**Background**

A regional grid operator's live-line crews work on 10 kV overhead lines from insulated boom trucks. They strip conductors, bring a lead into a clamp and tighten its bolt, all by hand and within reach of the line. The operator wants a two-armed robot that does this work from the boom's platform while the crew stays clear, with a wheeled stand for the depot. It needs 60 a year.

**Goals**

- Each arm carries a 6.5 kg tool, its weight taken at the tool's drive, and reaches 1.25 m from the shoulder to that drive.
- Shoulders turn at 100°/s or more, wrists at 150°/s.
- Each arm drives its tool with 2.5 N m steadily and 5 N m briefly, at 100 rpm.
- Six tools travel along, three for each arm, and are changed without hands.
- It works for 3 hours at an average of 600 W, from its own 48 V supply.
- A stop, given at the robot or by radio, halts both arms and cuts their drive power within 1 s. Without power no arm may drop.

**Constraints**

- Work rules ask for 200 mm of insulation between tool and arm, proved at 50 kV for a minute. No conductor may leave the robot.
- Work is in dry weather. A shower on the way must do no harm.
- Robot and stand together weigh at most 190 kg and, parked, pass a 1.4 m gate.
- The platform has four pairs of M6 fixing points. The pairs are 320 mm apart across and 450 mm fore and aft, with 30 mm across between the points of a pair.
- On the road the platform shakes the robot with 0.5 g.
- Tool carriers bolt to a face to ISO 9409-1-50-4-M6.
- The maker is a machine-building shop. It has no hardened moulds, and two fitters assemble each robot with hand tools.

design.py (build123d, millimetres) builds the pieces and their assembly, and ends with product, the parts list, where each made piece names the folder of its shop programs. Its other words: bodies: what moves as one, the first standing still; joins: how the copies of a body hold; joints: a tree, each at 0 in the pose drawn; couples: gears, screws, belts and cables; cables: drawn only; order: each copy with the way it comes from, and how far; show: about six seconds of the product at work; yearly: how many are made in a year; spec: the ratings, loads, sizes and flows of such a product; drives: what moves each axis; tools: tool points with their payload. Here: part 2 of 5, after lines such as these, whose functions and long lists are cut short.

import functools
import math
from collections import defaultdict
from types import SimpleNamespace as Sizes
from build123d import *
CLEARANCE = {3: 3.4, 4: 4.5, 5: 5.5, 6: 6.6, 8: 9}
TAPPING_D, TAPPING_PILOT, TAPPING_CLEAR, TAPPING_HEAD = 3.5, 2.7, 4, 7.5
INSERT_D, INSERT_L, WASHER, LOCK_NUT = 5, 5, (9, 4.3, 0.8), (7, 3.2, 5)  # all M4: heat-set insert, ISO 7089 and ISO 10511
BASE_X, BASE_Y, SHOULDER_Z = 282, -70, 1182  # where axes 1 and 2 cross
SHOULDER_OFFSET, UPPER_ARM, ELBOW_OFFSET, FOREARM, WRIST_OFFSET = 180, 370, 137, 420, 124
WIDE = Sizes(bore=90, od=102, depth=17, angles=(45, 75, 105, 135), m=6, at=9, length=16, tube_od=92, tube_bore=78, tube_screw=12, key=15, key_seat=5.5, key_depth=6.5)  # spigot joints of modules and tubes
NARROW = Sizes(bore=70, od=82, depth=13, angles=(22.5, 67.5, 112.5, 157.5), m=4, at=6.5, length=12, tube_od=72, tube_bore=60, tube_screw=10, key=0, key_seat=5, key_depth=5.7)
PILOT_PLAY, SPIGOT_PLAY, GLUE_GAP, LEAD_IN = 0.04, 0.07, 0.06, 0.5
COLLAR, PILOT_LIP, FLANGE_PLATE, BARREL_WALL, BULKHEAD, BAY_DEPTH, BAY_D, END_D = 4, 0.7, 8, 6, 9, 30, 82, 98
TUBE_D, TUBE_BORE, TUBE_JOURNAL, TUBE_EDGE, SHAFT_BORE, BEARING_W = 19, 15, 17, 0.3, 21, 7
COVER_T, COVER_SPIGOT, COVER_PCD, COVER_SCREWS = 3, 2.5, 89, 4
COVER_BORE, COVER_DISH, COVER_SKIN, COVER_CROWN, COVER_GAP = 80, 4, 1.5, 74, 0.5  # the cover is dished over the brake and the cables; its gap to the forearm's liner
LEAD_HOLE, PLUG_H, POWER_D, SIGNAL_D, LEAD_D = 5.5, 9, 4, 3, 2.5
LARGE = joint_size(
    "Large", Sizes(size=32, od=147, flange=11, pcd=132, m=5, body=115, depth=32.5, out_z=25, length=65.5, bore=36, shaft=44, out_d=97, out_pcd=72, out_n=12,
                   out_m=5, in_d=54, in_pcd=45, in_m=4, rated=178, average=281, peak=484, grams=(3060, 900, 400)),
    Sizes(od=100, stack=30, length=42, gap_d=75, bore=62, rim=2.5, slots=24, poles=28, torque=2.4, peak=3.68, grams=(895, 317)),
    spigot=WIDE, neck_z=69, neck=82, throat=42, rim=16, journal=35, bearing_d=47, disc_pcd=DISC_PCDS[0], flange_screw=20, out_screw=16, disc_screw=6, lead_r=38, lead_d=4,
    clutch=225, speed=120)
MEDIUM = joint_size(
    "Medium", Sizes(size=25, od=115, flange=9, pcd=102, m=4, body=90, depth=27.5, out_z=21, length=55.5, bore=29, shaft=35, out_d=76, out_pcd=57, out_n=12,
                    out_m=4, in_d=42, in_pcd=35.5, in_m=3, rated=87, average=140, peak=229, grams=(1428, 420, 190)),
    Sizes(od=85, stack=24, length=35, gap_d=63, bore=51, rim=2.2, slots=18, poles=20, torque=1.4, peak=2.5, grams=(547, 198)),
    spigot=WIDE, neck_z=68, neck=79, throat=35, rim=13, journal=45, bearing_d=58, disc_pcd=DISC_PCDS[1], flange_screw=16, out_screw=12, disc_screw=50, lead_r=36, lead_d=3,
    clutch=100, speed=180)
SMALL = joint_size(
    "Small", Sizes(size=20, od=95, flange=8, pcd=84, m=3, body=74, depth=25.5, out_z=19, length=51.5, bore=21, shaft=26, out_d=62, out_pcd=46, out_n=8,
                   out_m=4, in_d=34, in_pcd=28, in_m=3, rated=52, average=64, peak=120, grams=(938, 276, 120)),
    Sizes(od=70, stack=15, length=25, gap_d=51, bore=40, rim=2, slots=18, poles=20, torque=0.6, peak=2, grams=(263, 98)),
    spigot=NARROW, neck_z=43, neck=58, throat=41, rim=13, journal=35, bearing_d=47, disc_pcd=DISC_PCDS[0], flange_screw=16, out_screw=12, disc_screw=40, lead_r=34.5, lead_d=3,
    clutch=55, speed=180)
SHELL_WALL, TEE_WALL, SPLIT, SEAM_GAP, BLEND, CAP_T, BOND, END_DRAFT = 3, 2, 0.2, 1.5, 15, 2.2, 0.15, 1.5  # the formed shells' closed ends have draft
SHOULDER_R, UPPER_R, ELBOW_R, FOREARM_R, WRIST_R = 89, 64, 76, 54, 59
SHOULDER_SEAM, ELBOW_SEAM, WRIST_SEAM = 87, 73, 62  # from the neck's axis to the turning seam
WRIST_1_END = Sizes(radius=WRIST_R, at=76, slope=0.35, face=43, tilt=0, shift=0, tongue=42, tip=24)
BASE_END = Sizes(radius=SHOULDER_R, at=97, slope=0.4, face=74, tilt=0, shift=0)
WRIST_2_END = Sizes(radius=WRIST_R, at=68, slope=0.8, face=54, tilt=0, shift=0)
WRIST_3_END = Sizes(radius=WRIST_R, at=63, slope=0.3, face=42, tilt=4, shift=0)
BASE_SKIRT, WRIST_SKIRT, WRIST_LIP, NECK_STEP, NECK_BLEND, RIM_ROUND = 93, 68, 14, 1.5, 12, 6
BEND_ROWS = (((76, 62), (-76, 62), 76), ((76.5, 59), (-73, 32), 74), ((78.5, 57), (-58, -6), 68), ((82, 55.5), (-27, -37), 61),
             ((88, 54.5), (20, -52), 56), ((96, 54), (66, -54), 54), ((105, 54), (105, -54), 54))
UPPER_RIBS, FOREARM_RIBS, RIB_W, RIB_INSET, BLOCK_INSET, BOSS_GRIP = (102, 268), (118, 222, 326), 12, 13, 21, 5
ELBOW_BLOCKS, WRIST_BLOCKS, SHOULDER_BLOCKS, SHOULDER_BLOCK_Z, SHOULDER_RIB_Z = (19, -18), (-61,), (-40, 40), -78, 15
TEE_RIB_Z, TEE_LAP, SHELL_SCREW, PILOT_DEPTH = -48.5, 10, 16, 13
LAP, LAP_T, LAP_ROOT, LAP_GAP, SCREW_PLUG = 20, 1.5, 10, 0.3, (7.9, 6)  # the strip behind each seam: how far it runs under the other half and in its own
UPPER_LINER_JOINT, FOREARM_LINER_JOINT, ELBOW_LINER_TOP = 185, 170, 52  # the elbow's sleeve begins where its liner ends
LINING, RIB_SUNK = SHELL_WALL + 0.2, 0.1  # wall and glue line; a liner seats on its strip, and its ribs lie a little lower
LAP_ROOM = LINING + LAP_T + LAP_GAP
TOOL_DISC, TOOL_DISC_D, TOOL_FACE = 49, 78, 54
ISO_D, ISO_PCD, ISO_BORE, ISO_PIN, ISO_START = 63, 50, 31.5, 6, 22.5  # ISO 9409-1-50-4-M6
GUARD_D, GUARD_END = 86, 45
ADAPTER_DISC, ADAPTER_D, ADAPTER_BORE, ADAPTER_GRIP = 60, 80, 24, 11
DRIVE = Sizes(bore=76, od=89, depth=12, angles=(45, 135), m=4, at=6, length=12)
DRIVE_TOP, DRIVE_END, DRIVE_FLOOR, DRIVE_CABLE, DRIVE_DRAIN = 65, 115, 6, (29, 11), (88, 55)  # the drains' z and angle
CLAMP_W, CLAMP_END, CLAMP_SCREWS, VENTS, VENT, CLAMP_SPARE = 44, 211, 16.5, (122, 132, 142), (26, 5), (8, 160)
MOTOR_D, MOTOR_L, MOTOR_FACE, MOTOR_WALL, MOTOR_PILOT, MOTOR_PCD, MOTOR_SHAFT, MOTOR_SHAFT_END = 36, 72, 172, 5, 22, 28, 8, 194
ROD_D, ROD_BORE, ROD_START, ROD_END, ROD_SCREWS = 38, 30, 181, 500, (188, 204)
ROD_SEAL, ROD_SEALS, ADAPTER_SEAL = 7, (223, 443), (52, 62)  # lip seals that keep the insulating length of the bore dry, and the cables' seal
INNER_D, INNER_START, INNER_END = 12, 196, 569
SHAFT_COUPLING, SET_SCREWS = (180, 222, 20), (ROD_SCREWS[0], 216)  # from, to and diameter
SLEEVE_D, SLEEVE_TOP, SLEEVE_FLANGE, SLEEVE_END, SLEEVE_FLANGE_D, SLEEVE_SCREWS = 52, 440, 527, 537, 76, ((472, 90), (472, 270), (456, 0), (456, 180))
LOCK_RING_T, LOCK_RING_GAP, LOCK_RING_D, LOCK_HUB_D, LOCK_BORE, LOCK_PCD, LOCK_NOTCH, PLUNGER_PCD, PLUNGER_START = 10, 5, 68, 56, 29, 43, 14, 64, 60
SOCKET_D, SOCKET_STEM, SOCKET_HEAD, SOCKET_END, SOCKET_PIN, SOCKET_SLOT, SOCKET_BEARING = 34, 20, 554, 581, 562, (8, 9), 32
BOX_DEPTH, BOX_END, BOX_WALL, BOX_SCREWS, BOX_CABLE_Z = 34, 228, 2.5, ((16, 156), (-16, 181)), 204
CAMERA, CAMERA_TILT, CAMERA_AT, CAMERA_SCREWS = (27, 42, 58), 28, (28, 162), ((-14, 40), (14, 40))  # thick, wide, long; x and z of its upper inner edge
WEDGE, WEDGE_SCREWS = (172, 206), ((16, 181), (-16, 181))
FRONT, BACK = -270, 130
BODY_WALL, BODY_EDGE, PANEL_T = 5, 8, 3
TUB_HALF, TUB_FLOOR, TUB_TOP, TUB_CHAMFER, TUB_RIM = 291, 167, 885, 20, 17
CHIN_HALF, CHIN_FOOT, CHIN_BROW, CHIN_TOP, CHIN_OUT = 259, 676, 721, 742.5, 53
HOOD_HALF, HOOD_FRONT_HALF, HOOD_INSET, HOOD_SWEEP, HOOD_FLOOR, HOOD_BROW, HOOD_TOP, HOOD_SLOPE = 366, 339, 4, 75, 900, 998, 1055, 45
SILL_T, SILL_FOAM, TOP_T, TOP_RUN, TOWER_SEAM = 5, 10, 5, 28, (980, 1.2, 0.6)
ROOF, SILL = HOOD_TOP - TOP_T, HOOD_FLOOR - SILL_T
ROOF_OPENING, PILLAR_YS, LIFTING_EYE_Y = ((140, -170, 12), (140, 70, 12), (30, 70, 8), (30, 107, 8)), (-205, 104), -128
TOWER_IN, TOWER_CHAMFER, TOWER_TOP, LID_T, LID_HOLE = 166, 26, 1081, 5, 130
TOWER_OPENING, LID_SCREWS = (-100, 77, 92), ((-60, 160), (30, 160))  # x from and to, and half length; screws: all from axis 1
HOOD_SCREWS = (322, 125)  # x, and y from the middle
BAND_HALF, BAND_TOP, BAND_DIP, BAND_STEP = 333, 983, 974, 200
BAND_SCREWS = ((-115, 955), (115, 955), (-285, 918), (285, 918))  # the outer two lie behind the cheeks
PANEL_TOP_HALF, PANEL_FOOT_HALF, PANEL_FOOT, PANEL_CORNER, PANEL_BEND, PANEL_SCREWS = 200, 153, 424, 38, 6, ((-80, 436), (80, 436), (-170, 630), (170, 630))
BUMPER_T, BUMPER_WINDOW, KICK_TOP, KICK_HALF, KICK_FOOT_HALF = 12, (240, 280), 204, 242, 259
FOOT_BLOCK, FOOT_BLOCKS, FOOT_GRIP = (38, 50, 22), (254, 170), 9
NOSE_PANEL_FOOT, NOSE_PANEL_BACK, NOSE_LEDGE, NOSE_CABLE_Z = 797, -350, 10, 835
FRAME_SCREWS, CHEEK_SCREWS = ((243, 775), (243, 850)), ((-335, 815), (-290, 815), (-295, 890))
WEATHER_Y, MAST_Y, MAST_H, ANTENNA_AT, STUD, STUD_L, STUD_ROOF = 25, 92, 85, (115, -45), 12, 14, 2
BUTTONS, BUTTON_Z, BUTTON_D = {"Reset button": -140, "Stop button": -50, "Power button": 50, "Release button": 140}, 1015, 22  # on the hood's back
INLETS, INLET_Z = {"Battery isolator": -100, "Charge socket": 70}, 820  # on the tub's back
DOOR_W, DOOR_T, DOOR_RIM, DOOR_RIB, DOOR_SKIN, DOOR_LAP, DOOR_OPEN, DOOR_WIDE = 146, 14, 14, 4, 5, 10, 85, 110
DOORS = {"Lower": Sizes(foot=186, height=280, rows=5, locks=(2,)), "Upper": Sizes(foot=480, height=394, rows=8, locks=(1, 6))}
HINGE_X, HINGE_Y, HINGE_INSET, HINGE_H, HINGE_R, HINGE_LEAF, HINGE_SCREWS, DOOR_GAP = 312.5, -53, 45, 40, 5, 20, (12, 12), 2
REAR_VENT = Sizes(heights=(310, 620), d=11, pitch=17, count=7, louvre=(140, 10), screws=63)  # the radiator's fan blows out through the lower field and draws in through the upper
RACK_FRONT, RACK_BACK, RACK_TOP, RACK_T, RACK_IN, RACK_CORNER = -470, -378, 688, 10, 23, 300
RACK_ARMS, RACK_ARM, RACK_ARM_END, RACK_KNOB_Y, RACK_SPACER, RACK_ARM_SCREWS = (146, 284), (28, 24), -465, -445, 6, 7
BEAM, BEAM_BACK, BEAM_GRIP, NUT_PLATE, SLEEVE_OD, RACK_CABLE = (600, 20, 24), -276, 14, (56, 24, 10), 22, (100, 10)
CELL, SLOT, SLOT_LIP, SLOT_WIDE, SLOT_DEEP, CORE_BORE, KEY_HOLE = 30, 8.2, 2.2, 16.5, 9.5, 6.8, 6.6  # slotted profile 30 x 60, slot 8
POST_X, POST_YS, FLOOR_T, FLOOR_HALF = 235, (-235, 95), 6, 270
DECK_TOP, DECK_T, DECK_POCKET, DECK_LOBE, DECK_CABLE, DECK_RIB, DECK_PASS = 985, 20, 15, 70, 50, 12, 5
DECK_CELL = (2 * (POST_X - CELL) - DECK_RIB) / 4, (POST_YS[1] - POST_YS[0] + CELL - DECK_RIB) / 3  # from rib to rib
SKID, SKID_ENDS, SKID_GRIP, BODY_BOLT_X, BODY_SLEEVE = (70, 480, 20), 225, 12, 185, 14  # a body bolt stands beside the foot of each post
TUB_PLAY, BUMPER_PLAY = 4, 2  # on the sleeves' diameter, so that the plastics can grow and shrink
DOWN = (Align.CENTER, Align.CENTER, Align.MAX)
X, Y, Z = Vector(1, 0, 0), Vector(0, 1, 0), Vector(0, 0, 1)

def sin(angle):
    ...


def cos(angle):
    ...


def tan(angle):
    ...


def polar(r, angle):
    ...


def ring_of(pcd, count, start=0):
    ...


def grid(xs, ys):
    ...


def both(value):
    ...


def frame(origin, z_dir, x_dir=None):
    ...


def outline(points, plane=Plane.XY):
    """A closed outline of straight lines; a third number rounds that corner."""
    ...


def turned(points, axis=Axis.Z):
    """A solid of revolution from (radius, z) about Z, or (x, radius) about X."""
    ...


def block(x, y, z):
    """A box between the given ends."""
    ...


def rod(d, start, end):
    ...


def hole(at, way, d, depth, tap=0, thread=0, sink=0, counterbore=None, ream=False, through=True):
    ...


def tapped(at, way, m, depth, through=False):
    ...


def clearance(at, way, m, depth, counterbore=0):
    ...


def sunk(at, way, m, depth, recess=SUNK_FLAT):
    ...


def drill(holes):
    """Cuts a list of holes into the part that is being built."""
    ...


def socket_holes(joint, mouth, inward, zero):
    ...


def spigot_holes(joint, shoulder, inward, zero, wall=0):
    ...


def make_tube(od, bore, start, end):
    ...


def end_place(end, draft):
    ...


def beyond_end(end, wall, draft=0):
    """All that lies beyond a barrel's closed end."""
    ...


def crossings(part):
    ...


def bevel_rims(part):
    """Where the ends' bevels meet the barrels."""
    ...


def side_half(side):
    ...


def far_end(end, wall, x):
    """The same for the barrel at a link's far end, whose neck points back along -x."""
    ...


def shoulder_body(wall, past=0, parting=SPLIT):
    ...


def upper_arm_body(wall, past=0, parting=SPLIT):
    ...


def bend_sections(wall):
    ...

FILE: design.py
@functools.cache
def forearm_body(wall, past=0, parting=SPLIT):
    start = BEND_ROWS[-1][0][0]
    with BuildPart() as straight:
        add(Pos(FOREARM, 0, 0) * make_tube(2 * (WRIST_R - wall), 0, -100, 100))
        add(Rot(-90, 0, 0) * rod(2 * (FOREARM_R - wall), (start, 0, 0), (FOREARM, 0, 0)))
        fillet(crossings(straight), NECK_BLEND + wall)
        add(block(both(700), both(200), (-200, WRIST_SEAM + past)), mode=Mode.INTERSECT)
        add(block(both(700), (parting, 200), both(200)), mode=Mode.INTERSECT)
        add(far_end(WRIST_1_END, wall, FOREARM), mode=Mode.SUBTRACT)
        fillet(bevel_rims(straight), RIM_ROUND - wall)
    with BuildPart() as body:
        loft(bend_sections(wall))
        add(straight.part)
        add(block(both(700), (parting, 200), both(200)), mode=Mode.INTERSECT)
    return body.part


def shoulder_screws():
    return [(BLOCK_INSET - SHOULDER_R, SHOULDER_RIB_Z)] + [(x, SHOULDER_BLOCK_Z) for x in SHOULDER_BLOCKS]


def upper_arm_screws():
    return [(x, z) for x in UPPER_RIBS for z in both(UPPER_R - RIB_INSET)] + [(UPPER_ARM + ELBOW_R - BLOCK_INSET, z) for z in ELBOW_BLOCKS]


def forearm_screws():
    return [(x, z) for x in FOREARM_RIBS for z in both(FOREARM_R - RIB_INSET)] + [(FOREARM + WRIST_R - BLOCK_INSET, z) for z in WRIST_BLOCKS]


@functools.cache
def formed_skin(body):
    with BuildPart() as skin:
        add(body(0))
        add(body(SHELL_WALL, 10, -1), mode=Mode.SUBTRACT)
    return skin.part


def formed_half(body, screws, side, trim=None):
    """screws: where the heads' holes are, if this half has them."""
    with BuildPart() as shell:
        add(formed_skin(body))
        if trim:
            add(trim, mode=Mode.SUBTRACT)
        if screws:
            add([rod(TAPPING_HEAD, (x, BOSS_GRIP, z), (x, 100, z)) for x, z in screws], mode=Mode.SUBTRACT)
        if side < 0:
            mirror(about=Plane.XZ, mode=Mode.REPLACE)
    return shell.part


def make_shoulder_shell(side):
    return formed_half(shoulder_body, shoulder_screws() if side > 0 else [], side)


def make_upper_arm_shell(side):
    return formed_half(upper_arm_body, upper_arm_screws() if side > 0 else [], side, block((UPPER_ARM / 2, 600), both(200), (ELBOW_SEAM, 200)))


def make_forearm_shell(side):
    return formed_half(forearm_body, forearm_screws() if side < 0 else [], side)


def screw_bosses(spots, side, head_side=1):
    """Head room and clearance in one half, pilots in the other."""
    if side == head_side:
        return [rod(d, (x, side * start, z), (x, side * end, z)) for x, z in spots for d, start, end in ((TAPPING_HEAD, BOSS_GRIP, 100), (TAPPING_CLEAR, 0, BOSS_GRIP))]
    return [rod(TAPPING_PILOT, (x, 0, z), (x, side * PILOT_DEPTH, z)) for x, z in spots]


def lap_zone(x=both(700), z=both(200)):
    """Where the strip lies in the half without the heads."""
    return block(x, (-LAP - LAP_GAP, 0), z)


def lap_tip(radius):
    """How near to the axis of a barrel the strip's edge passes as the halves close."""
    return math.sqrt((radius - LAP_ROOM) ** 2 - LAP ** 2)


def make_shell_rib(radius, joint, side):
    """Bonded into a formed half; two of them clamp the link tube, whose axis is x"""
    with BuildPart() as rib:
        add(Rot(0, 90, 0) * make_tube(2 * (radius - LINING) - RIB_SUNK * (side > 0), joint.tube_od, -RIB_W / 2, RIB_W / 2))
        add(side_half(side), mode=Mode.INTERSECT)
        if side < 0:
            add([lap_zone(z=(way * lap_tip(radius), way * radius)) for way in both(1)], mode=Mode.SUBTRACT)
        add(screw_bosses([(0, z) for z in both(radius - RIB_INSET)], side), mode=Mode.SUBTRACT)
    return rib.part


def make_seam_block(radius):
    """Bonded into the barrel, whose axis is z, of the half without the heads"""
    x = radius - BLOCK_INSET
    with BuildPart() as piece:
        Cylinder(radius - LINING, RIB_W - 2)
        add(block((x - 5.5, radius), (-SPLIT, -LAP - RIB_W), both(RIB_W)), mode=Mode.INTERSECT)
        add(lap_zone(x=(lap_tip(radius), radius)), mode=Mode.SUBTRACT)
        add(screw_bosses([(x, 0)], -1), mode=Mode.SUBTRACT)
    return piece.part


def make_shoulder_rib(side):
    """Bonded into the shoulder's half; two of them clamp the first housing's waist, and leave its neck free"""
    with BuildPart() as rib:
        add(make_tube(2 * (SHOULDER_R - LINING), LARGE.motor.od + 2 * BARREL_WALL, SHOULDER_RIB_Z - RIB_W / 2, SHOULDER_RIB_Z + RIB_W / 2))
        add(block((-SHOULDER_R, 20), (side * SPLIT, side * SHOULDER_R), both(SHOULDER_R)), mode=Mode.INTERSECT)
        if side < 0:
            add(lap_zone(x=(-SHOULDER_R, -lap_tip(SHOULDER_R))), mode=Mode.SUBTRACT)
        add(screw_bosses(shoulder_screws()[:1], side), mode=Mode.SUBTRACT)
    return rib.part


def make_shoulder_block():
    """Bonded under the closed end of the shoulder's half B"""
    with BuildPart() as piece:
        add(block(both(RIB_W), (-SPLIT, -LAP - RIB_W), (-BASE_END.at, SHOULDER_BLOCK_Z + RIB_W / 2)))
        add([beyond_end(BASE_END, LINING, -END_DRAFT), lap_zone() & beyond_end(BASE_END, LAP_ROOM + LAP * tan(END_DRAFT))], mode=Mode.SUBTRACT)
        add(screw_bosses([(0, SHOULDER_BLOCK_Z)], -1), mode=Mode.SUBTRACT)
    return piece.part


@functools.cache
def lap_strip(body):
    """Lies behind the seam, alike on both sides of it."""
    with BuildPart() as half:
        add(body(LINING, 0, 0))
        add(block(both(700), (0, LAP), both(200)), mode=Mode.INTERSECT)
        add(body(LINING + LAP_T, 10, -1) & block(both(700), (-1, LAP + 1), both(200)), mode=Mode.SUBTRACT)
    skins = [[face for face in run.faces() if max(corner.Y for corner in face.vertices()) > SPLIT] for run in half.solids()]
    return Part([Solid(Shell(skin + [face.mirror(Plane.XZ) for face in skin])) for skin in skins])


def liner(body, reach, top, ribs, blocks, screws, side=1):
    """The seam's strip, from x to x and up to z = top, printed as one with the ribs and blocks of the half that takes the heads, and bonded into it"""
    with BuildPart() as piece:
        add(lap_strip(body))
        add(block(reach, (-LAP, LAP_ROOT), (-200, top)), mode=Mode.INTERSECT)
        if blocks:
            add([box & body(LINING, 0, 0) for box in blocks])
            add(screw_bosses(screws, 1), mode=Mode.SUBTRACT)
        add(ribs)
        if side < 0:
            mirror(about=Plane.XZ, mode=Mode.REPLACE)
    return piece.part


def screw_tunnel(x, z, end=700):
    """A block that runs out to the barrel's wall, so that the screw's hole doesn't open into the shell."""
    return block((x - 5.5, x + BLOCK_INSET), (SPLIT, SHOULDER_R), (z - RIB_W / 2, min(z + RIB_W / 2, end)))


def make_shoulder_liner():
    blocks = [block((x - RIB_W, x + RIB_W), (SPLIT, 16), (-BASE_END.at, SHOULDER_BLOCK_Z + RIB_W / 2)) for x in SHOULDER_BLOCKS]
    with BuildPart() as piece:
        add(liner(shoulder_body, both(200), BASE_SKIRT, [make_shoulder_rib(1)], blocks, shoulder_screws()))
        add(block((SHOULDER_R / 2, 200), both(200), (0, 200)), mode=Mode.SUBTRACT)  # the sleeve lies behind the short seam between neck and skirt
    return piece.part


def make_upper_arm_liner(elbow):
    reach, top = ((UPPER_LINER_JOINT + BOND, 700), ELBOW_LINER_TOP) if elbow else ((-200, UPPER_LINER_JOINT), SHOULDER_SEAM)
    blocks = [screw_tunnel(UPPER_ARM + ELBOW_R - BLOCK_INSET, z) for z in ELBOW_BLOCKS if elbow]
    with BuildPart() as piece:
        add(liner(upper_arm_body, reach, top, [Pos(UPPER_RIBS[elbow], 0, 0) * make_shell_rib(UPPER_R, WIDE, 1)], blocks, upper_arm_screws()))
        if elbow:  # the lap is shorter where it passes the edge of the joint's cover
            with Locations((UPPER_ARM + END_D / 2, -LAP, MEDIUM.neck_z + MEDIUM.end - COVER_T)):
                Box(RIB_W / 2, 2 * (LAP - SHELL_WALL), RIB_W, mode=Mode.SUBTRACT)
    return piece.part


def make_forearm_liner(wrist):
    reach, top = ((FOREARM_LINER_JOINT + BOND, 700), WRIST_SEAM) if wrist else ((-200, FOREARM_LINER_JOINT), ELBOW_OFFSET - ELBOW_SEAM - 8)
    ribs = [Pos(x, 0, 0) * make_shell_rib(FOREARM_R, NARROW, 1) for x in FOREARM_RIBS if reach[0] < x < reach[1]]
    cover = SMALL.neck_z + SMALL.end - COVER_DISH - COVER_SKIN
    blocks = [screw_tunnel(FOREARM + WRIST_R - BLOCK_INSET, z, cover - COVER_GAP) for z in WRIST_BLOCKS if wrist]
    with BuildPart() as piece:
        add(liner(forearm_body, reach, top, ribs, blocks, forearm_screws(), -1))
        add(Pos(FOREARM, 0, 0) * lip_room(), mode=Mode.SUBTRACT)
    return piece.part


def lip_room():
    """Where the next wrist shell's lip turns in a barrel's mouth."""
    return make_tube(2 * (WRIST_R - 0.5), 0, WRIST_SEAM - WRIST_LIP, WRIST_SEAM + 1)


def make_joint_cap(end, side):
    """Half of a black rim with a tongue, bonded over a barrel's end; it parts with the shell."""
    with BuildPart() as window:
        with BuildSketch(Plane.XY.offset(-20)):
            Circle(end.face + 0.5)
            with Locations((end.tip - 100, 0)):
                SlotOverall(200, end.tongue, mode=Mode.SUBTRACT)
        extrude(amount=40)
    with BuildPart() as cap:
        add(beyond_end(end, -BOND, END_DRAFT))
        add(beyond_end(end, -BOND - CAP_T, END_DRAFT), mode=Mode.SUBTRACT)
        add(Rot(0, 0, -90) * make_tube(2 * end.radius, 0, -120, 0), mode=Mode.INTERSECT)
        add(end_place(end, END_DRAFT) * window.part, mode=Mode.SUBTRACT)
        add(side_half(1), mode=Mode.INTERSECT)
        if side < 0:
            mirror(about=Plane.XZ, mode=Mode.REPLACE)
    return cap.part


TEE_LIP_R, TEE_SEAM = WRIST_R - SHELL_WALL - 1, WRIST_OFFSET - WRIST_SEAM - SEAM_GAP
TEES = {  # the wrists' shells, of one barrel and a neck: closed end, open end, the half with the screws' heads, and the screws
    "Wrist 2": Sizes(end=WRIST_2_END, skirt=WRIST_SEAM, head_side=-1, screws=((-50, 18), (-48, -59), (48, -59))),
    "Wrist 3": Sizes(end=WRIST_3_END, skirt=WRIST_SKIRT, head_side=1, screws=((-50, 60), (-50, 0), (50, 60), (54.8, -46.8))),
}


@functools.cache
def tee_shell(name):
    t, neck, lip, seam = TEES[name], WRIST_R - NECK_STEP, TEE_LIP_R, TEE_SEAM
    with BuildPart() as outside:
        add(Rot(0, 0, 180) * make_tube(2 * WRIST_R, 0, -130, 130))
        add(rod(2 * neck, (0, 0, 0), (130, 0, 0)))
        fillet(crossings(outside), NECK_BLEND)
        add(block((-200, seam), both(200), (-200, t.skirt)), mode=Mode.INTERSECT)
        add(beyond_end(t.end, 0), mode=Mode.SUBTRACT)
    with BuildPart() as room:
        add(Rot(0, 0, 180) * make_tube(2 * (WRIST_R - TEE_WALL), 0, -130, 130))
        add(beyond_end(t.end, TEE_WALL), mode=Mode.SUBTRACT)
        add(rod(2 * (lip - TEE_WALL), (0, 0, 0), (130, 0, 0)))
        add(turned([(seam - 4, NARROW.od / 2), (seam, NARROW.od / 2), (seam, lip), (seam - 4, lip)], Axis.X), mode=Mode.SUBTRACT)  # ribs that clamp neck and barrel
        add(make_tube(2 * WRIST_R, END_D, TEE_RIB_Z, TEE_RIB_Z + 3), mode=Mode.SUBTRACT)
        add([rod(11, (x, -60, z), (x, 60, z)) for x, z in t.screws], mode=Mode.SUBTRACT)
    with BuildPart() as shell:
        add(outside.part)
        add(rod(2 * lip, (seam - 1, 0, 0), (seam + WRIST_LIP, 0, 0)))  # runs on under the neighbouring shell
        add(room.part, mode=Mode.SUBTRACT)
    return shell.part


def tee_room(name, wall):
    """The inside of a wrist's shell, this far within its wall."""
    with BuildPart() as room:
        add(Rot(0, 0, 90) * make_tube(2 * (WRIST_R - TEE_WALL - wall), 0, -130, 130))
        add(beyond_end(TEES[name].end, TEE_WALL + wall), mode=Mode.SUBTRACT)
        add(Rot(90, 0, 0) * rod(2 * (TEE_LIP_R - TEE_WALL - wall), (0, 0, 0), (130, 0, 0)))
    return room.part


def tee_band(name, outer, core, ys, more=0):
    """A band along the seam inside a wrist's shell, round this core."""
    t = TEES[name]
    top = t.skirt - WRIST_LIP if t.skirt == WRIST_SEAM else t.skirt  # it stops short of the next shell's lip
    with BuildPart() as band:
        add(tee_room(name, outer))
        add(block((-200, TEE_SEAM + WRIST_LIP / 2 + more), [t.head_side * y for y in ys], (-200, top + more)), mode=Mode.INTERSECT)
        add(core, mode=Mode.SUBTRACT)
    return band.part


def tongue_core(name):
    """What the tongue's edge leaves standing of the other half's ribs and bosses as the halves close."""
    with BuildPart() as core:
        extrude(section(tee_room(name, 2 * LAP_GAP + LAP_T), Plane.XZ.offset(TEE_LAP), mode=Mode.PRIVATE), WRIST_R, Y, both=True)
    return core.part


def make_tee_shell(name, side):
    with BuildPart() as shell:
        add(tee_shell(name))
        add(side_half(side), mode=Mode.INTERSECT)
        if side == TEES[name].head_side:
            core = tee_room(name, LAP_GAP + LAP_T)
            add(tee_band(name, -0.5, core, (SPLIT, 4)))
            add(tee_band(name, LAP_GAP, core, (-TEE_LAP, SPLIT)))
        else:
            add(tee_band(name, -0.1, tongue_core(name), (-TEE_LAP - LAP_GAP, 0), LAP_GAP), mode=Mode.SUBTRACT)
        add(screw_bosses(TEES[name].screws, side, TEES[name].head_side), mode=Mode.SUBTRACT)
    return shell.part


def make_shoulder_sleeve():
    """Closes the shoulder's turning seam from inside."""
    hub, end = LARGE.gear.od / 2 + 0.5 + BOND, LARGE.collar + 1
    return turned([(hub, -12), (hub + 2.5, -12), (hub + 5, -2), (hub + 5, end), (hub + 2.5, end), (hub + 2.5, -1), (hub, -1)])


def make_elbow_sleeve():
    """Closes the elbow's turning seam from inside."""
    hub, outer, start, end = MEDIUM.gear.od / 2 + 0.5 + BOND, ELBOW_R - 5, ELBOW_LINER_TOP + 1 - MEDIUM.neck_z, ELBOW_SEAM - MEDIUM.neck_z + 7
    return turned([(hub, start), (outer, start), (outer, end), (outer - 2.5, end), (outer - 2.5, start + 3), (hub + 3, start + 3), (hub + 3, -1), (hub, -1)])


def make_flange_guard():
    return turned([(TOOL_DISC_D / 2 + BOND, SMALL.collar), (WRIST_R - 14.5, SMALL.collar), (WRIST_R - 14.5, WRIST_SKIRT - SMALL.neck_z + 7), (GUARD_D / 2, WRIST_SKIRT - SMALL.neck_z + 9),
                   (GUARD_D / 2, GUARD_END), (TOOL_DISC_D / 2 + BOND, GUARD_END)])


# ================================================================ rod unit
def adapter_profile():
    pilot, spigot, tip = (ISO_BORE - 0.02) / 2, (DRIVE.bore - SPIGOT_PLAY) / 2, DRIVE_TOP + DRIVE.depth - 0.5
    return Sizes(flange_side=[(pilot - LEAD_IN, TOOL_FACE - 4), (pilot, TOOL_FACE - 3.5), (pilot, TOOL_FACE), (ISO_D / 2, TOOL_FACE), (ISO_D / 2, ADAPTER_DISC), (ADAPTER_D / 2, ADAPTER_DISC)],
                 drive_side=[(spigot - 1, tip), (spigot, tip - 1), (spigot, DRIVE_TOP), (ADAPTER_D / 2, DRIVE_TOP)], bore=[(ADAPTER_BORE / 2, tip), (ADAPTER_BORE / 2, TOOL_FACE - 4)])


def adapter_holes():
    tip = DRIVE_TOP + DRIVE.depth - 0.5
    axial = [clearance((x, y, tip), -Z, 6, tip - TOOL_FACE, tip - TOOL_FACE - ADAPTER_GRIP) for x, y in ring_of(ISO_PCD, 4, ISO_START)]
    dowel = hole((*polar(ISO_PCD / 2, ISO_START + 45), tip), -Z, ISO_PIN + 0.03, tip - TOOL_FACE, ream=True)
    return Sizes(axial=axial + [dowel], radial=spigot_holes(DRIVE, (0, 0, DRIVE_TOP), Z, Vector(*polar(1, ISO_START))))


def make_rod_adapter():
    profile, holes = adapter_profile(), adapter_holes()
    with BuildPart() as adapter:
        revolve(outline(profile.flange_side + profile.drive_side[::-1] + profile.bore, Plane.XZ))
        drill(holes.axial + holes.radial)
    return adapter.part


def cup_profile():
    r, floor = DRIVE.bore / 2, DRIVE_END - DRIVE_FLOOR
    return Sizes(outside=[(DRIVE.od / 2 - 1, DRIVE_TOP), (DRIVE.od / 2, DRIVE_TOP + 1), (DRIVE.od / 2, DRIVE_END - 2), (DRIVE.od / 2 - 2, DRIVE_END)],
                 inside=[(r + LEAD_IN, DRIVE_TOP), (r, DRIVE_TOP + LEAD_IN), (r, floor), (MOTOR_D / 2 + 0.5, floor), (MOTOR_D / 2 + 0.5, DRIVE_END)])


def cup_holes():
    axial = [clearance((x, y, DRIVE_END), -Z, 4, DRIVE_FLOOR) for x, y in grid(both(CLAMP_SCREWS), both(CLAMP_SCREWS))]
    axial += [hole((-DRIVE_CABLE[0], 0, DRIVE_END), -Z, DRIVE_CABLE[1], DRIVE_FLOOR)]
    drains = [hole((*polar(DRIVE.od / 2, a), DRIVE_DRAIN[0]), polar(-1, a), 4, (DRIVE.od - DRIVE.bore) / 2 + 0.5) for a in both(DRIVE_DRAIN[1])]
    return Sizes(axial=axial, radial=socket_holes(DRIVE, (0, 0, DRIVE_TOP), Z, Vector(*polar(1, ISO_START))) + drains)


def make_drive_cup():
    profile, holes = cup_profile(), cup_holes()
    with BuildPart() as cup:
        revolve(outline(profile.outside + profile.inside[::-1], Plane.XZ))
        drill(holes.axial + holes.radial)
    return cup.part


def clamp_bores():
    seat, rod_r = MOTOR_FACE + MOTOR_WALL, (ROD_D + GLUE_GAP) / 2
    return Sizes(motor=[(MOTOR_D / 2 + 0.5, DRIVE_END), (MOTOR_D / 2 + 0.5, MOTOR_FACE), (MOTOR_PILOT / 2 + 0.02, MOTOR_FACE), (MOTOR_PILOT / 2 + 0.02, seat)],
                 rod=[(rod_r + LEAD_IN, CLAMP_END), (rod_r, CLAMP_END - LEAD_IN), (rod_r, ROD_START), (rod_r - 1.5, ROD_START), (rod_r - 1.5, seat)])


def clamp_holes():
    half = CLAMP_W / 2
    return Sizes(top=[tapped((x, y, DRIVE_END), Z, 4, 7) for x, y in grid(both(CLAMP_SCREWS), both(CLAMP_SCREWS))],
                 motor=[clearance((x, y, MOTOR_FACE + MOTOR_WALL), -Z, 3, MOTOR_WALL) for x, y in ring_of(MOTOR_PCD, 4, 45)],
                 sides=[tapped((-half, y, z), X, 3, 6) for y, z in BOX_SCREWS] + [tapped((half, y, z), -X, 3, 6) for y, z in WEDGE_SCREWS]
                 + [tapped((x, side * half, CLAMP_SPARE[1]), -side * Y, 3, 6.5, through=True) for x, side in grid(both(CLAMP_SPARE[0]), both(1))],
                 rod=[clearance((0, side * half, z), -side * Y, 4, 3.5) for side, z in grid(both(1), ROD_SCREWS)])  # with the rod out, a key reaches the coupling's set screw through one


def make_motor_clamp():
    bores, holes = clamp_bores(), clamp_holes()
    with BuildPart() as clamp:
        add(block(both(CLAMP_W / 2), both(CLAMP_W / 2), (DRIVE_END, CLAMP_END)))
        add(turned([(0, DRIVE_END), *bores.motor, *bores.rod[::-1], (0, CLAMP_END)]), mode=Mode.SUBTRACT)
        with BuildSketch(Plane.XZ):
            with Locations([(0, z) for z in VENTS]):
                SlotOverall(*VENT)
        extrude(amount=CLAMP_W, both=True, mode=Mode.SUBTRACT)
        drill(holes.top + holes.motor + holes.sides + holes.rod)
    return clamp.part


def tool_motor_threads():
    return [((x, y, MOTOR_FACE), (x, y, MOTOR_FACE - 6)) for x, y in ring_of(MOTOR_PCD, 4, 45)]

def make_tool_motor():
    top, pilot = MOTOR_FACE - MOTOR_L, MOTOR_FACE + 2
    with BuildPart() as motor:
        add(turned([(0, top), (MOTOR_D / 2, top), (MOTOR_D / 2, MOTOR_FACE), (MOTOR_PILOT / 2, MOTOR_FACE), (MOTOR_PILOT / 2, pilot), (MOTOR_SHAFT / 2 + 0.05, pilot),
                    (MOTOR_SHAFT / 2 + 0.05, MOTOR_FACE - 16), (0, MOTOR_FACE - 16)]))
        add([rod(3, *ends) for ends in tool_motor_threads()], mode=Mode.SUBTRACT)
    return motor.part


def make_tool_motor_shaft():
    with BuildPart() as shaft:
        add(make_tube(MOTOR_SHAFT, 0, MOTOR_FACE - 15.9, MOTOR_SHAFT_END))
        add(block(both(5), (-5, 0.5 - MOTOR_SHAFT / 2), (SHAFT_COUPLING[0], MOTOR_SHAFT_END)), mode=Mode.SUBTRACT)
    return shaft.part


def coupling_bore():
    seat, end = (INNER_D + GLUE_GAP) / 2, SHAFT_COUPLING[1]
    return [(seat + LEAD_IN, end), (seat, end - LEAD_IN), (seat, INNER_START), (MOTOR_SHAFT / 2 + 0.015, INNER_START), (MOTOR_SHAFT / 2 + 0.015, SHAFT_COUPLING[0])]


def coupling_holes():
    r = SHAFT_COUPLING[2] / 2
    return [tapped((0, -r, z), Y, 4, r - 3, through=True) for z in SET_SCREWS]


def make_shaft_coupling():
    start, end, d = SHAFT_COUPLING
    with BuildPart() as coupling:
        revolve(outline([(d / 2, start), (d / 2, end), *coupling_bore()], Plane.XZ))
        drill(coupling_holes())
    return coupling.part


def sleeve_screws():
    return [(Vector(0, 0, z), Vector(*polar(1, angle))) for z, angle in SLEEVE_SCREWS]


def rod_holes():
    wall = (ROD_D - ROD_BORE) / 2 + 0.5
    return ([tapped((0, side * ROD_D / 2, z), -side * Y, 4, wall, through=True) for side, z in grid(both(1), ROD_SCREWS)]
            + [tapped(c + out * ROD_D / 2, -out, 5, wall, through=True) for c, out in sleeve_screws()])


def make_insulating_rod():
    """Glass-epoxy live-line tube to IEC 61235, sealed all over and lacquered water-repellent. With its shaft and seals it is proved at 50 kV rms for a minute over the bare length."""
    with BuildPart() as tube:
        add(make_tube(ROD_D, ROD_BORE, ROD_START, ROD_END))
        drill(rod_holes())
    return tube.part


def make_rod_seal():
    """Drawn free: its rubber coat grips the rod's bore, and its lip the inner shaft."""
    outer, lip = ROD_BORE / 2 + 0.15, INNER_D / 2 - 0.2
    return turned([(lip + 1, 0), (outer - LEAD_IN, 0), (outer, LEAD_IN), (outer, ROD_SEAL - LEAD_IN), (outer - LEAD_IN, ROD_SEAL), (outer - 1.5, ROD_SEAL), (outer - 1.5, 1.5), (lip + 2.2, 1.5),
                   (lip + 1.8, ROD_SEAL - 1), (lip + 0.8, ROD_SEAL - 1), (lip, ROD_SEAL - 2)])


def make_cable_seal():
    with BuildPart() as seal:
        add(make_tube(ADAPTER_BORE + 2.2, 0, *ADAPTER_SEAL))  # drawn free
        add([Pos(0, y) * make_tube(d, 0, *ADAPTER_SEAL) for y, d in zip(both(2.5), (POWER_D, SIGNAL_D))], mode=Mode.SUBTRACT)
    return seal.part


def socket_pin_hole(d):
    return hole((d / 2, 0, SOCKET_PIN), -X, 4, d, ream=True)


def make_inner_shaft():
    """Solid glass-epoxy live-line rod to IEC 60855-1, cross-wound for the torque and the pin, and lacquered water-repellent."""
    with BuildPart() as shaft:
        add(make_tube(INNER_D, 0, INNER_START, INNER_END))
        drill([socket_pin_hole(INNER_D)])
    return shaft.part


def sleeve_profile():
    rod_r, seat = (ROD_D + GLUE_GAP) / 2, SOCKET_BEARING / 2
    return Sizes(outside=[(SLEEVE_D / 2 - 1, SLEEVE_TOP), (SLEEVE_D / 2, SLEEVE_TOP + 1), (SLEEVE_D / 2, SLEEVE_FLANGE), (SLEEVE_FLANGE_D / 2, SLEEVE_FLANGE)],
                 rod=[(rod_r + 1, SLEEVE_TOP), (rod_r, SLEEVE_TOP + 1), (rod_r, ROD_END), (LOCK_BORE / 2, ROD_END)],
                 bearing=[(seat + LEAD_IN, SLEEVE_END), (seat, SLEEVE_END - LEAD_IN), (seat, SLEEVE_END - BEARING_W), (LOCK_BORE / 2, SLEEVE_END - BEARING_W)])


def sleeve_holes():
    axial = [tapped((x, y, SLEEVE_END), -Z, 4, 8) for x, y in ring_of(LOCK_PCD, 3, PLUNGER_START + 30)]
    axial += [tapped((x, y, SLEEVE_END), -Z, 8, SLEEVE_END - SLEEVE_FLANGE, through=True) for x, y in ring_of(PLUNGER_PCD, 3, PLUNGER_START)]
    return Sizes(axial=axial, radial=[clearance(c + out * SLEEVE_D / 2, -out, 5, (SLEEVE_D - ROD_D) / 2 + 0.5) for c, out in sleeve_screws()])


def make_rod_sleeve():
    profile, holes = sleeve_profile(), sleeve_holes()
    with BuildPart() as sleeve:
        revolve(outline([*profile.outside, (SLEEVE_FLANGE_D / 2, SLEEVE_END), *profile.bearing, *profile.rod[::-1]], Plane.XZ))
        drill(holes.axial + holes.radial)
    return sleeve.part


def lock_ring_outside():
    rim, end = SLEEVE_END + LOCK_RING_GAP, SLEEVE_END + LOCK_RING_GAP + LOCK_RING_T
    return [(LOCK_HUB_D / 2, SLEEVE_END), (LOCK_HUB_D / 2, rim), (LOCK_RING_D / 2, rim), (LOCK_RING_D / 2, end - 2), (LOCK_RING_D / 2 - 2, end)]


def lock_ring_holes():
    end = SLEEVE_END + LOCK_RING_GAP + LOCK_RING_T
    return [clearance((x, y, end), -Z, 4, end - SLEEVE_END, end - SLEEVE_END - 9) for x, y in ring_of(LOCK_PCD, 3, PLUNGER_START + 30)]


def lock_notches():
    return ring_of(LOCK_HUB_D + LOCK_NOTCH + 1, 3, PLUNGER_START + 60)


def make_lock_ring():
    """A tool's three dogs pass the notches, turn in behind the rim and are caught by the plungers."""
    outside = lock_ring_outside()
    with BuildPart() as ring:
        revolve(outline([*outside, (LOCK_BORE / 2, outside[-1][1]), (LOCK_BORE / 2, SLEEVE_END)], Plane.XZ))
        add([rod(LOCK_NOTCH, (x, y, SLEEVE_END), (x, y, SOCKET_HEAD)) for x, y in lock_notches()], mode=Mode.SUBTRACT)
        drill(lock_ring_holes())
    return ring.part


def drive_socket_profile():
    stem, start, bore = (SOCKET_STEM + 0.01) / 2, SLEEVE_END - BEARING_W - 1, (INNER_D + GLUE_GAP) / 2
    return Sizes(outside=[(stem - LEAD_IN, start), (stem, start + LEAD_IN), (stem, SLEEVE_END), (stem + 1.5, SLEEVE_END), (stem + 1.5, SOCKET_HEAD), (SOCKET_D / 2, SOCKET_HEAD),
                          (SOCKET_D / 2, SOCKET_END - 2), (SOCKET_D / 2 - 2, SOCKET_END)], bore=[(bore + LEAD_IN, start), (bore, start + LEAD_IN), (bore, SOCKET_END)])


def make_drive_socket():
    profile, (width, depth) = drive_socket_profile(), SOCKET_SLOT
    with BuildPart() as socket:
        revolve(outline(profile.outside + profile.bore[::-1], Plane.XZ))
        add(block(both(width / 2), both(SOCKET_D), (SOCKET_END - depth, SOCKET_END)), mode=Mode.SUBTRACT)
        drill([socket_pin_hole(SOCKET_D)])
    return socket.part


def make_plunger():
    """Thread M8 from z = 0 to 10, pin beyond it. The pin holds a tool against the drive's torque, until the tool slides into the rack, whose pins press in two levers on it that push the pin back."""
    with BuildPart() as plunger:
        add(turned([(0, -22), (5.2, -22), (5.2, -12), (3.5, -12), (3.5, -4), (5.2, -4), (5.2, 0), (4, 0), (4, 10), (2, 10), (2, 13), (1, 14), (0, 14)]))
    return plunger.part


def make_driver_box():
    x0, x1, half, wall = -CLAMP_W / 2, -CLAMP_W / 2 - BOX_DEPTH, CLAMP_W / 2 + 3, BOX_WALL
    with BuildPart() as box:
        extrude(outline([(x0, DRIVE_END + 0.3), (x1 + 12, DRIVE_END + 0.3), (x1, DRIVE_END + 14), (x1, BOX_END - 34), (x1 + 22, BOX_END), (x0, BOX_END)], Plane.XZ), half, both=True)
        fillet([e for e in box.edges() if abs(e.center().Y) > half - 1 and e.center().X < x0 - 1 and e.center().Z > DRIVE_END + 1], 2)
        extrude(outline([(x0, DRIVE_END), (x1 + 13, DRIVE_END), (x1 + 13, DRIVE_END + wall + 1), (x1 + wall, DRIVE_END + 15), (x1 + wall, BOX_END - 35), (x1 + 23, BOX_END - wall),
                         (x0 - wall, BOX_END - wall), (x0 - wall, CLAMP_END - 2), (x0, CLAMP_END - 2)], Plane.XZ), half - wall - 1, both=True, mode=Mode.SUBTRACT)
        add([rod(10, (x0, y, z), (x1 + 1, y, z)) for y, z in BOX_SCREWS])
        drill([clearance((x1, y, z), X, 3, BOX_DEPTH, BOX_DEPTH - 5) for y, z in BOX_SCREWS])
        add([rod(6, (x0 - 9, -half, BOX_CABLE_Z), (x0 - 9, half, BOX_CABLE_Z))], mode=Mode.SUBTRACT)
    return box.part


def make_tool_driver():
    x = -CLAMP_W / 2 - BOX_DEPTH + BOX_WALL
    with BuildPart() as driver:
        add(block((x, x + 10), both(10), (DRIVE_END + 22, BOX_END - 42)))
        add(block((x + 10, x + 17), both(8), (DRIVE_END + 42, DRIVE_END + 56)))
    return driver.part


def camera_place():
    """Origin at the camera's upper inner edge; z runs along it, x through it."""
    return Pos(CAMERA_AT[0], 0, CAMERA_AT[1]) * Rot(0, CAMERA_TILT, 0)


def wedge_outline():
    return [(CLAMP_W / 2, WEDGE[0]), *[(CAMERA_AT[0] + (z - CAMERA_AT[1]) * tan(CAMERA_TILT), z) for z in WEDGE], (CLAMP_W / 2, WEDGE[1])]


def wedge_holes():
    into = Vector(-cos(CAMERA_TILT), 0, sin(CAMERA_TILT))
    return Sizes(camera=[tapped((camera_place() * Pos(0, y, z)).position, into, 3, 9) for y, z in CAMERA_SCREWS],
                 clamp=[clearance((CLAMP_W / 2 + 20, y, z), -X, 3, 20, 15) for y, z in WEDGE_SCREWS])


def make_camera_wedge():
    holes = wedge_holes()
    with BuildPart() as wedge:
        extrude(outline(wedge_outline(), Plane.XZ), CLAMP_W / 2, both=True)
        drill(holes.camera + holes.clamp)
    return wedge.part


def make_wrist_camera():
    thick, wide, long = CAMERA
    with BuildPart() as camera:
        add(block((0, thick), both(wide / 2), (0, long)))
        fillet(camera.edges().filter_by(Axis.Z), 2)
        add([rod(13, (thick / 2, y, long - 1.5), (thick / 2, y, long)) for y in both(10)], mode=Mode.SUBTRACT)
        add(rod(9, (thick / 2, 0, 0), (thick / 2, 0, -9)))
        drill([clearance((thick, y, z), -X, 3, thick, 4) for y, z in CAMERA_SCREWS])
    return camera.part


# ================================================================ body
MIDDLE = (FRONT + BACK) / 2


def inset(points, by):
    """The polygon whose sides lie so far inside this one's."""
    corners = [Vector(p[0], p[1]) for p in points]
    turn = math.copysign(1, sum(a.cross(b).Z for a, b in zip(corners, corners[1:] + corners[:1])))
    moved = []
    for before, p, after in zip(corners[-1:] + corners, corners, corners[1:] + corners[:1]):
        a, b = (Z.cross((end - start).normalized()) * turn for start, end in ((before, p), (p, after)))
        moved.append(tuple(p + (a + b) * by / (1 + a.dot(b)))[:2])
    return moved


def mirrored(half):
    return half + [(-p[0], *p[1:]) for p in half[::-1]]


def prism(points, plane, start, end):
    with BuildPart() as part:
        extrude(outline(points, plane.offset(start)), end - start, dir=plane.z_dir)
    return part.part


def tub_plan():
    return mirrored([(TUB_HALF - TUB_CHAMFER, FRONT), (TUB_HALF, FRONT + TUB_CHAMFER), (TUB_HALF, BACK - TUB_CHAMFER), (TUB_HALF - TUB_CHAMFER, BACK)])


def chin_section():
    return [(FRONT + 30, CHIN_FOOT - 30 * (CHIN_BROW - CHIN_FOOT) / CHIN_OUT), (FRONT - CHIN_OUT, CHIN_BROW), (FRONT - CHIN_OUT, CHIN_TOP), (FRONT + 30, CHIN_TOP)]


def moulded(sharp):
    """Outside and inside of a rotomoulding."""
    with BuildPart() as outside:
        add(sharp)
        fillet(outside.edges(), BODY_EDGE)
    return outside.part, offset(outside.part, -BODY_WALL)


@functools.cache
def tub_skins():
    with BuildPart() as tub:
        add(prism(tub_plan(), Plane.XY, TUB_FLOOR, TUB_TOP))
        add(prism(chin_section(), Plane.YZ, -CHIN_HALF, CHIN_HALF))
    return moulded(tub.part)


def door_opening(door):
    """Its corners (y, z)."""
    y0, y1 = HINGE_Y - HINGE_R - DOOR_W + DOOR_LAP, HINGE_Y - HINGE_R - DOOR_LAP
    z0, z1 = door.foot + DOOR_LAP, door.foot + door.height - DOOR_LAP
    return [(y0, z0, 8), (y1, z0, 8), (y1, z1, 8), (y0, z1, 8)]


def hinge_heights(door):
    return door.foot + HINGE_INSET, door.foot + door.height - HINGE_INSET


def rear_vents():
    steps = [REAR_VENT.pitch * (k - (REAR_VENT.count - 1) / 2) for k in range(REAR_VENT.count)]
    return [hole((x, BACK, height + z), -Y, REAR_VENT.d, BODY_WALL) for height in REAR_VENT.heights for x, z in grid(steps, steps)]


def louvre_screws():
    return grid(both(REAR_VENT.screws), both(REAR_VENT.screws))


def make_vent_louvre():
    """Sheds rain from a field of vents; y is up."""
    (size, thick), window = REAR_VENT.louvre, REAR_VENT.pitch * (REAR_VENT.count - 1) + REAR_VENT.d
    with BuildPart() as louvre:
        add(flat(mirrored([(size / 2, y, 6) for y in both(size / 2)]), thick, windows=[mirrored([(window / 2, y) for y in both(window / 2)])]))
        with GridLocations(0, window / 12, 1, 12):
            add(prism([(4, 2), (-2, thick), (-4, thick), (2, 2)], Plane.YZ, -window / 2, window / 2))
        drill([clearance((x, y, thick), -Z, 4, thick, thick - PANEL_T) for x, y in louvre_screws()])
    return louvre.part


def tub_opening(more=0):
    return [(*p, 8 + more) for p in inset(mirrored([(TUB_HALF, FRONT), (TUB_HALF, BACK)]), TUB_RIM - more)]


def body_bolts():
    return grid(both(BODY_BOLT_X), POST_YS)


def beam_bolts():
    z = RACK_TOP - RACK_T - RACK_SPACER - BEAM[2] / 2
    return [(side * (POST_X + x), z) for side in both(1) for x in both(CELL / 2)]


def rack_cable_ways():
    return [(x, beam_bolts()[0][1]) for x in both(RACK_CABLE[0])]


def pilot(at, way, depth):
    return hole(at, way, TAPPING_PILOT, depth)


def insert_hole(at, way):
    return hole(at, way, INSERT_D, BODY_WALL)


def tub_inserts():
    return [insert_hole((x, FRONT, z), Y) for x, z in PANEL_SCREWS] + [insert_hole((x, BACK, height + z), -Y) for height in REAR_VENT.heights for x, z in louvre_screws()]


def tub_holes():
    front = [hole((side * x, FRONT, z), Y, TAPPING_CLEAR, BODY_WALL) for side in both(1) for x, z in FRAME_SCREWS]
    front += [hole((x, FRONT, z), Y, SLEEVE_OD + 2, BODY_WALL) for x, z in beam_bolts()] + [hole((0, FRONT, NOSE_CABLE_Z), Y, 20, BODY_WALL)]
    front += [hole((x, FRONT, z), Y, RACK_CABLE[1], BODY_WALL) for x, z in rack_cable_ways()]
    sides = [clearance((side * TUB_HALF, HINGE_Y + HINGE_SCREWS[0], z + dz), -side * X, 4, BODY_WALL) for side in both(1) for door in DOORS.values() for z in hinge_heights(door) for dz in both(HINGE_SCREWS[1])]
    back = rear_vents() + [hole((x, BACK, INLET_Z), -Y, BUTTON_D + 0.5, BODY_WALL) for x in INLETS.values()]
    return tub_inserts() + front + sides + back + [hole((x, y, TUB_FLOOR), Z, BODY_SLEEVE + TUB_PLAY, BODY_WALL) for x, y in body_bolts()]


def make_tub():
    outside, inside = tub_skins()
    with BuildPart() as tub:
        add(outside)
        add(inside, mode=Mode.SUBTRACT)
        add(prism(tub_opening(), Plane.XY, TUB_TOP - BODY_WALL - 0.5, TUB_TOP), mode=Mode.SUBTRACT)
        add([prism(door_opening(door), Plane.YZ, -TUB_HALF, TUB_HALF) for door in DOORS.values()], mode=Mode.SUBTRACT)
        drill(tub_holes())
    return tub.part


def hood_plan():
    front, back = FRONT + HOOD_INSET, BACK - HOOD_INSET
    return mirrored([(HOOD_FRONT_HALF, front), (HOOD_HALF, front + HOOD_SWEEP), (HOOD_HALF, back - HOOD_SWEEP), (HOOD_FRONT_HALF, back)])


def tower_plan():
    front, back = FRONT + HOOD_INSET, BACK - HOOD_INSET
    return [(TOWER_IN, front + HOOD_SLOPE), (TOWER_IN + TOWER_CHAMFER, front), *hood_plan()[:4], (TOWER_IN + TOWER_CHAMFER, back), (TOWER_IN, back - HOOD_SLOPE)]


@functools.cache
def hood_skins():
    front, back, lean = FRONT + HOOD_INSET, BACK - HOOD_INSET, math.degrees(math.atan2(TOP_RUN, HOOD_TOP - HOOD_BROW))
    brow, (seam, wide, deep) = HOOD_BROW - (TOP_T + LEAD_IN) / sin(lean), TOWER_SEAM
    with BuildPart() as hood:
        add(prism([(front, HOOD_FLOOR), (front, brow), (front + (ROOF - brow) * tan(lean), ROOF), (back, ROOF), (back, HOOD_FLOOR)], Plane.YZ, -TOWER_IN - 60, TOWER_IN + 60))
        add(prism(tower_plan(), Plane.XY, HOOD_FLOOR, TOWER_TOP))
        add(prism([(-x, y) for x, y in tower_plan()], Plane.XY, HOOD_FLOOR, TOWER_TOP))
    outside, inside = moulded(hood.part)
    with BuildPart() as seams:  # the towers are moulded with the hood and a groove marks their seam
        add([block((side * (BAND_HALF - 4), side * 400), both(400), (seam, seam + wide)) for side in both(1)])
        add(prism([(*p, BODY_EDGE - deep) for p in inset(hood_plan(), deep)], Plane.XY, HOOD_FLOOR, ROOF), mode=Mode.SUBTRACT)
    return outside - seams.part, inside


def tower_opening(side):
    x0, x1, half = TOWER_OPENING
    return [(side * (BASE_X + x), BASE_Y + y, 20) for x, y in ((x0, -half), (x1, -half), (x1, half), (x0, half))]


def deck_outline(extra=0, corner=8):
    x, y, lobe, tip = POST_X + CELL + 3 + extra, (POST_YS[1] - POST_YS[0] + CELL) / 2 + extra, DECK_LOBE + extra, BASE_X + DECK_LOBE + extra
    return mirrored([(x, MIDDLE - y, corner), (x, MIDDLE - lobe, 12), (tip, MIDDLE - lobe, 40), (tip, MIDDLE + lobe, 40), (x, MIDDLE + lobe, 12), (x, MIDDLE + y, corner)])


def hood_studs():
    return [(0, WEATHER_Y), (0, MAST_Y), *[(x, ANTENNA_AT[1]) for x in both(ANTENNA_AT[0])]]


def lid_places():
    """Each half lid's frame lies on axis 1, with x outward and y along the lid; two are turned over."""
    return [frame((side * BASE_X, BASE_Y, TOWER_TOP + (LID_T if side * end < 0 else 0)), side * end * Z, side * X) for side in both(1) for end in both(1)]


def lid_screws():
    return [(side * (BASE_X + x), BASE_Y + end * y) for side in both(1) for end in both(1) for x, y in LID_SCREWS]


def hood_screws():
    return [(x, MIDDLE + y) for x, y in grid(both(HOOD_SCREWS[0]), both(HOOD_SCREWS[1]))]


def hood_inserts():
    return ([insert_hole((x, FRONT + HOOD_INSET, z), Y) for x, z in BAND_SCREWS] + [insert_hole((x, y, TOWER_TOP), -Z) for x, y in lid_screws()]
            + [insert_hole((x, y, HOOD_FLOOR), Z) for x, y in hood_screws()])


def hood_pillars():
    return grid(both(DECK_CELL[0]), PILLAR_YS)


def hood_holes():
    return (hood_inserts() + [clearance((x, y, ROOF), -Z, 6, BODY_WALL) for x, y in hood_pillars()]
            + [hole((x, BACK - HOOD_INSET, BUTTON_Z), -Y, BUTTON_D + 0.5, BODY_WALL) for x in BUTTONS.values()])


def make_hood():
    """Stands on the deck's pillars, so that the tub's shrinkage and warmth don't reach the gaps under the shoulders."""
    outside, inside = hood_skins()
    with BuildPart() as hood:
        add(outside)
        add(inside, mode=Mode.SUBTRACT)
        add(prism(deck_outline(DECK_PASS), Plane.XY, HOOD_FLOOR, HOOD_FLOOR + BODY_WALL + 0.5), mode=Mode.SUBTRACT)
        add([prism(tower_opening(side), Plane.XY, TOWER_TOP - BODY_WALL - 0.5, TOWER_TOP) for side in both(1)], mode=Mode.SUBTRACT)
        add(prism(mirrored(list(ROOF_OPENING)), Plane.XY, ROOF - BODY_WALL - 0.5, ROOF), mode=Mode.SUBTRACT)
        drill(hood_holes())
    return hood.part


def top_cover_path():
    return [(BACK - HOOD_INSET - BODY_EDGE, HOOD_TOP), (FRONT + HOOD_INSET + TOP_RUN, HOOD_TOP), (FRONT + HOOD_INSET, HOOD_BROW)]


def top_cover_holes():
    return [hole((x, y, HOOD_TOP), -Z, STUD + 0.5, TOP_T) for x, y in hood_studs()] + [clearance((x, y, HOOD_TOP), -Z, 6, TOP_T) for x, y in hood_pillars()]


def make_top_cover():
    """Lifts off with its sensors, and opens the way to the buttons' terminals and the lifting eyes."""
    with BuildPart() as cover:
        add(prism(bent_strip(top_cover_path(), TOP_T, PANEL_BEND), Plane.YZ, BODY_EDGE - TOWER_IN, TOWER_IN - BODY_EDGE))
        drill(top_cover_holes())
    return cover.part


def make_lifting_eye():  # DIN 580 M10
    with BuildPart() as eye:
        add(turned([(0, -17), (5, -17), (5, 0), (12.5, 0), (12.5, 4), (8, 8), (0, 8)]))
        with Locations((0, 0, 22.5)):
            Torus(17.5, 4.9, rotation=(90, 0, 0))
    return eye.part


def flat(points, thickness, holes=(), windows=()):
    """A piece cut from sheet, on z = 0; holes as (x, y, diameter)."""
    with BuildPart() as sheet:
        with BuildSketch():
            add(outline(points))
            for window in windows:
                add(outline(window), mode=Mode.SUBTRACT)
            for x, y, d in holes:
                with Locations((x, y)):
                    Circle(d / 2, mode=Mode.SUBTRACT)
        extrude(amount=thickness)
    return sheet.part


def make_sill():
    return flat([(*p, BODY_EDGE) for p in hood_plan()], SILL_T, [(x, y, CLEARANCE[4]) for x, y in hood_screws()], [tub_opening()])


def make_sill_seal():  # drawn as it sits, squeezed from 14 to 10
    return flat(tub_opening(SILL_FOAM), TUB_TOP - SILL, windows=[tub_opening()])


def make_tower_lid():
    plan = [(x - BASE_X, y - BASE_Y, BODY_EDGE) for x, y in inset(tower_plan(), -1) if y > BASE_Y]
    return flat([(plan[0][0], 0.3), *plan, (plan[-1][0], 0.3)], LID_T, [(0, 0, LID_HOLE), *[(x, y, CLEARANCE[4]) for x, y in LID_SCREWS]])


def band_holes():
    return [sunk((x, z, PANEL_T), -Z, 4, PANEL_T) for x, z in BAND_SCREWS]


def make_band(drilled=True):
    """Flat, with y up the hood."""
    step = BAND_TOP - BAND_DIP
    with BuildPart() as band:
        add(flat(mirrored([(BAND_HALF, HOOD_FLOOR), (BAND_HALF, BAND_TOP - step), (BAND_HALF - step, BAND_TOP), (BAND_STEP + step, BAND_TOP), (BAND_STEP, BAND_DIP)]), PANEL_T))
        if drilled:
            drill(band_holes())
    return band.part


def make_kick_plate():
    return flat(mirrored([(KICK_FOOT_HALF, TUB_FLOOR), (KICK_HALF, KICK_TOP, 8)]), PANEL_T)


def foot_blocks():
    return [(x, MIDDLE + y) for x, y in grid(both(FOOT_BLOCKS[0]), both(FOOT_BLOCKS[1]))]


def bumper_holes():
    return [tapped((x, y, 0), Z, 5, BUMPER_T, through=True) for x, y in foot_blocks()]


def make_bumper(drilled=True):
    x, y = BUMPER_WINDOW[0] / 2, BUMPER_WINDOW[1] / 2
    with BuildPart() as bumper:
        add(flat([(*p, 8) for p in inset(tub_plan(), -PANEL_T)], BUMPER_T, [(*p, BODY_SLEEVE + BUMPER_PLAY) for p in body_bolts()], [mirrored([(x, MIDDLE - y, 20), (x, MIDDLE + y, 20)])]))
        if drilled:
            drill(bumper_holes())
    return bumper.part


def make_foot_block():
    with BuildPart() as foot:
        Box(*FOOT_BLOCK, align=DOWN)
        fillet(foot.edges().filter_by(Axis.Z), 3)
        drill([clearance((0, 0, -FOOT_BLOCK[2]), Z, 5, FOOT_BLOCK[2], FOOT_BLOCK[2] - FOOT_GRIP)])
    return foot.part


def bent_strip(path, thickness, radius):
    """The section of bent sheet, in the plane YZ: path is its face on the outside of the bends, which all turn one way."""
    corners = [Vector(*p) for p in path]
    ways = [(b - a).normalized() for a, b in zip(corners, corners[1:])]
    inward = [Z.cross(way) * math.copysign(1, ways[0].cross(ways[1]).Z) for way in ways]
    inner = [p + (a + b) * thickness / (1 + a.dot(b)) for p, a, b in zip(corners, inward[:1] + inward, inward + inward[-1:])]
    rounded = lambda points, r: [(p.X, p.Y, r) if 0 < k < len(points) - 1 else (p.X, p.Y) for k, p in enumerate(points)]
    return rounded(corners, radius + thickness) + rounded(inner, radius)[::-1]


def front_panel_path():
    return [(FRONT, PANEL_FOOT), (FRONT, CHIN_FOOT), (FRONT - CHIN_OUT * (CHIN_TOP - CHIN_FOOT) / (CHIN_BROW - CHIN_FOOT), CHIN_TOP)]


def front_panel_outline(top):
    return mirrored([(PANEL_FOOT_HALF, PANEL_FOOT, PANEL_CORNER), (PANEL_TOP_HALF, CHIN_FOOT - 10), (PANEL_TOP_HALF, top)])


def make_front_panel():
    with BuildPart() as panel:
        add(prism(bent_strip(front_panel_path(), PANEL_T, PANEL_BEND), Plane.YZ, -PANEL_TOP_HALF, PANEL_TOP_HALF))
        add(prism(front_panel_outline(CHIN_TOP), Plane.XZ, 0, 400), mode=Mode.INTERSECT)
        drill([clearance((x, FRONT, z), -Y, 4, PANEL_T) for x, z in PANEL_SCREWS] + [hole((x, FRONT, z), -Y, RACK_CABLE[1], PANEL_T) for x, z in rack_cable_ways()])
    return panel.part
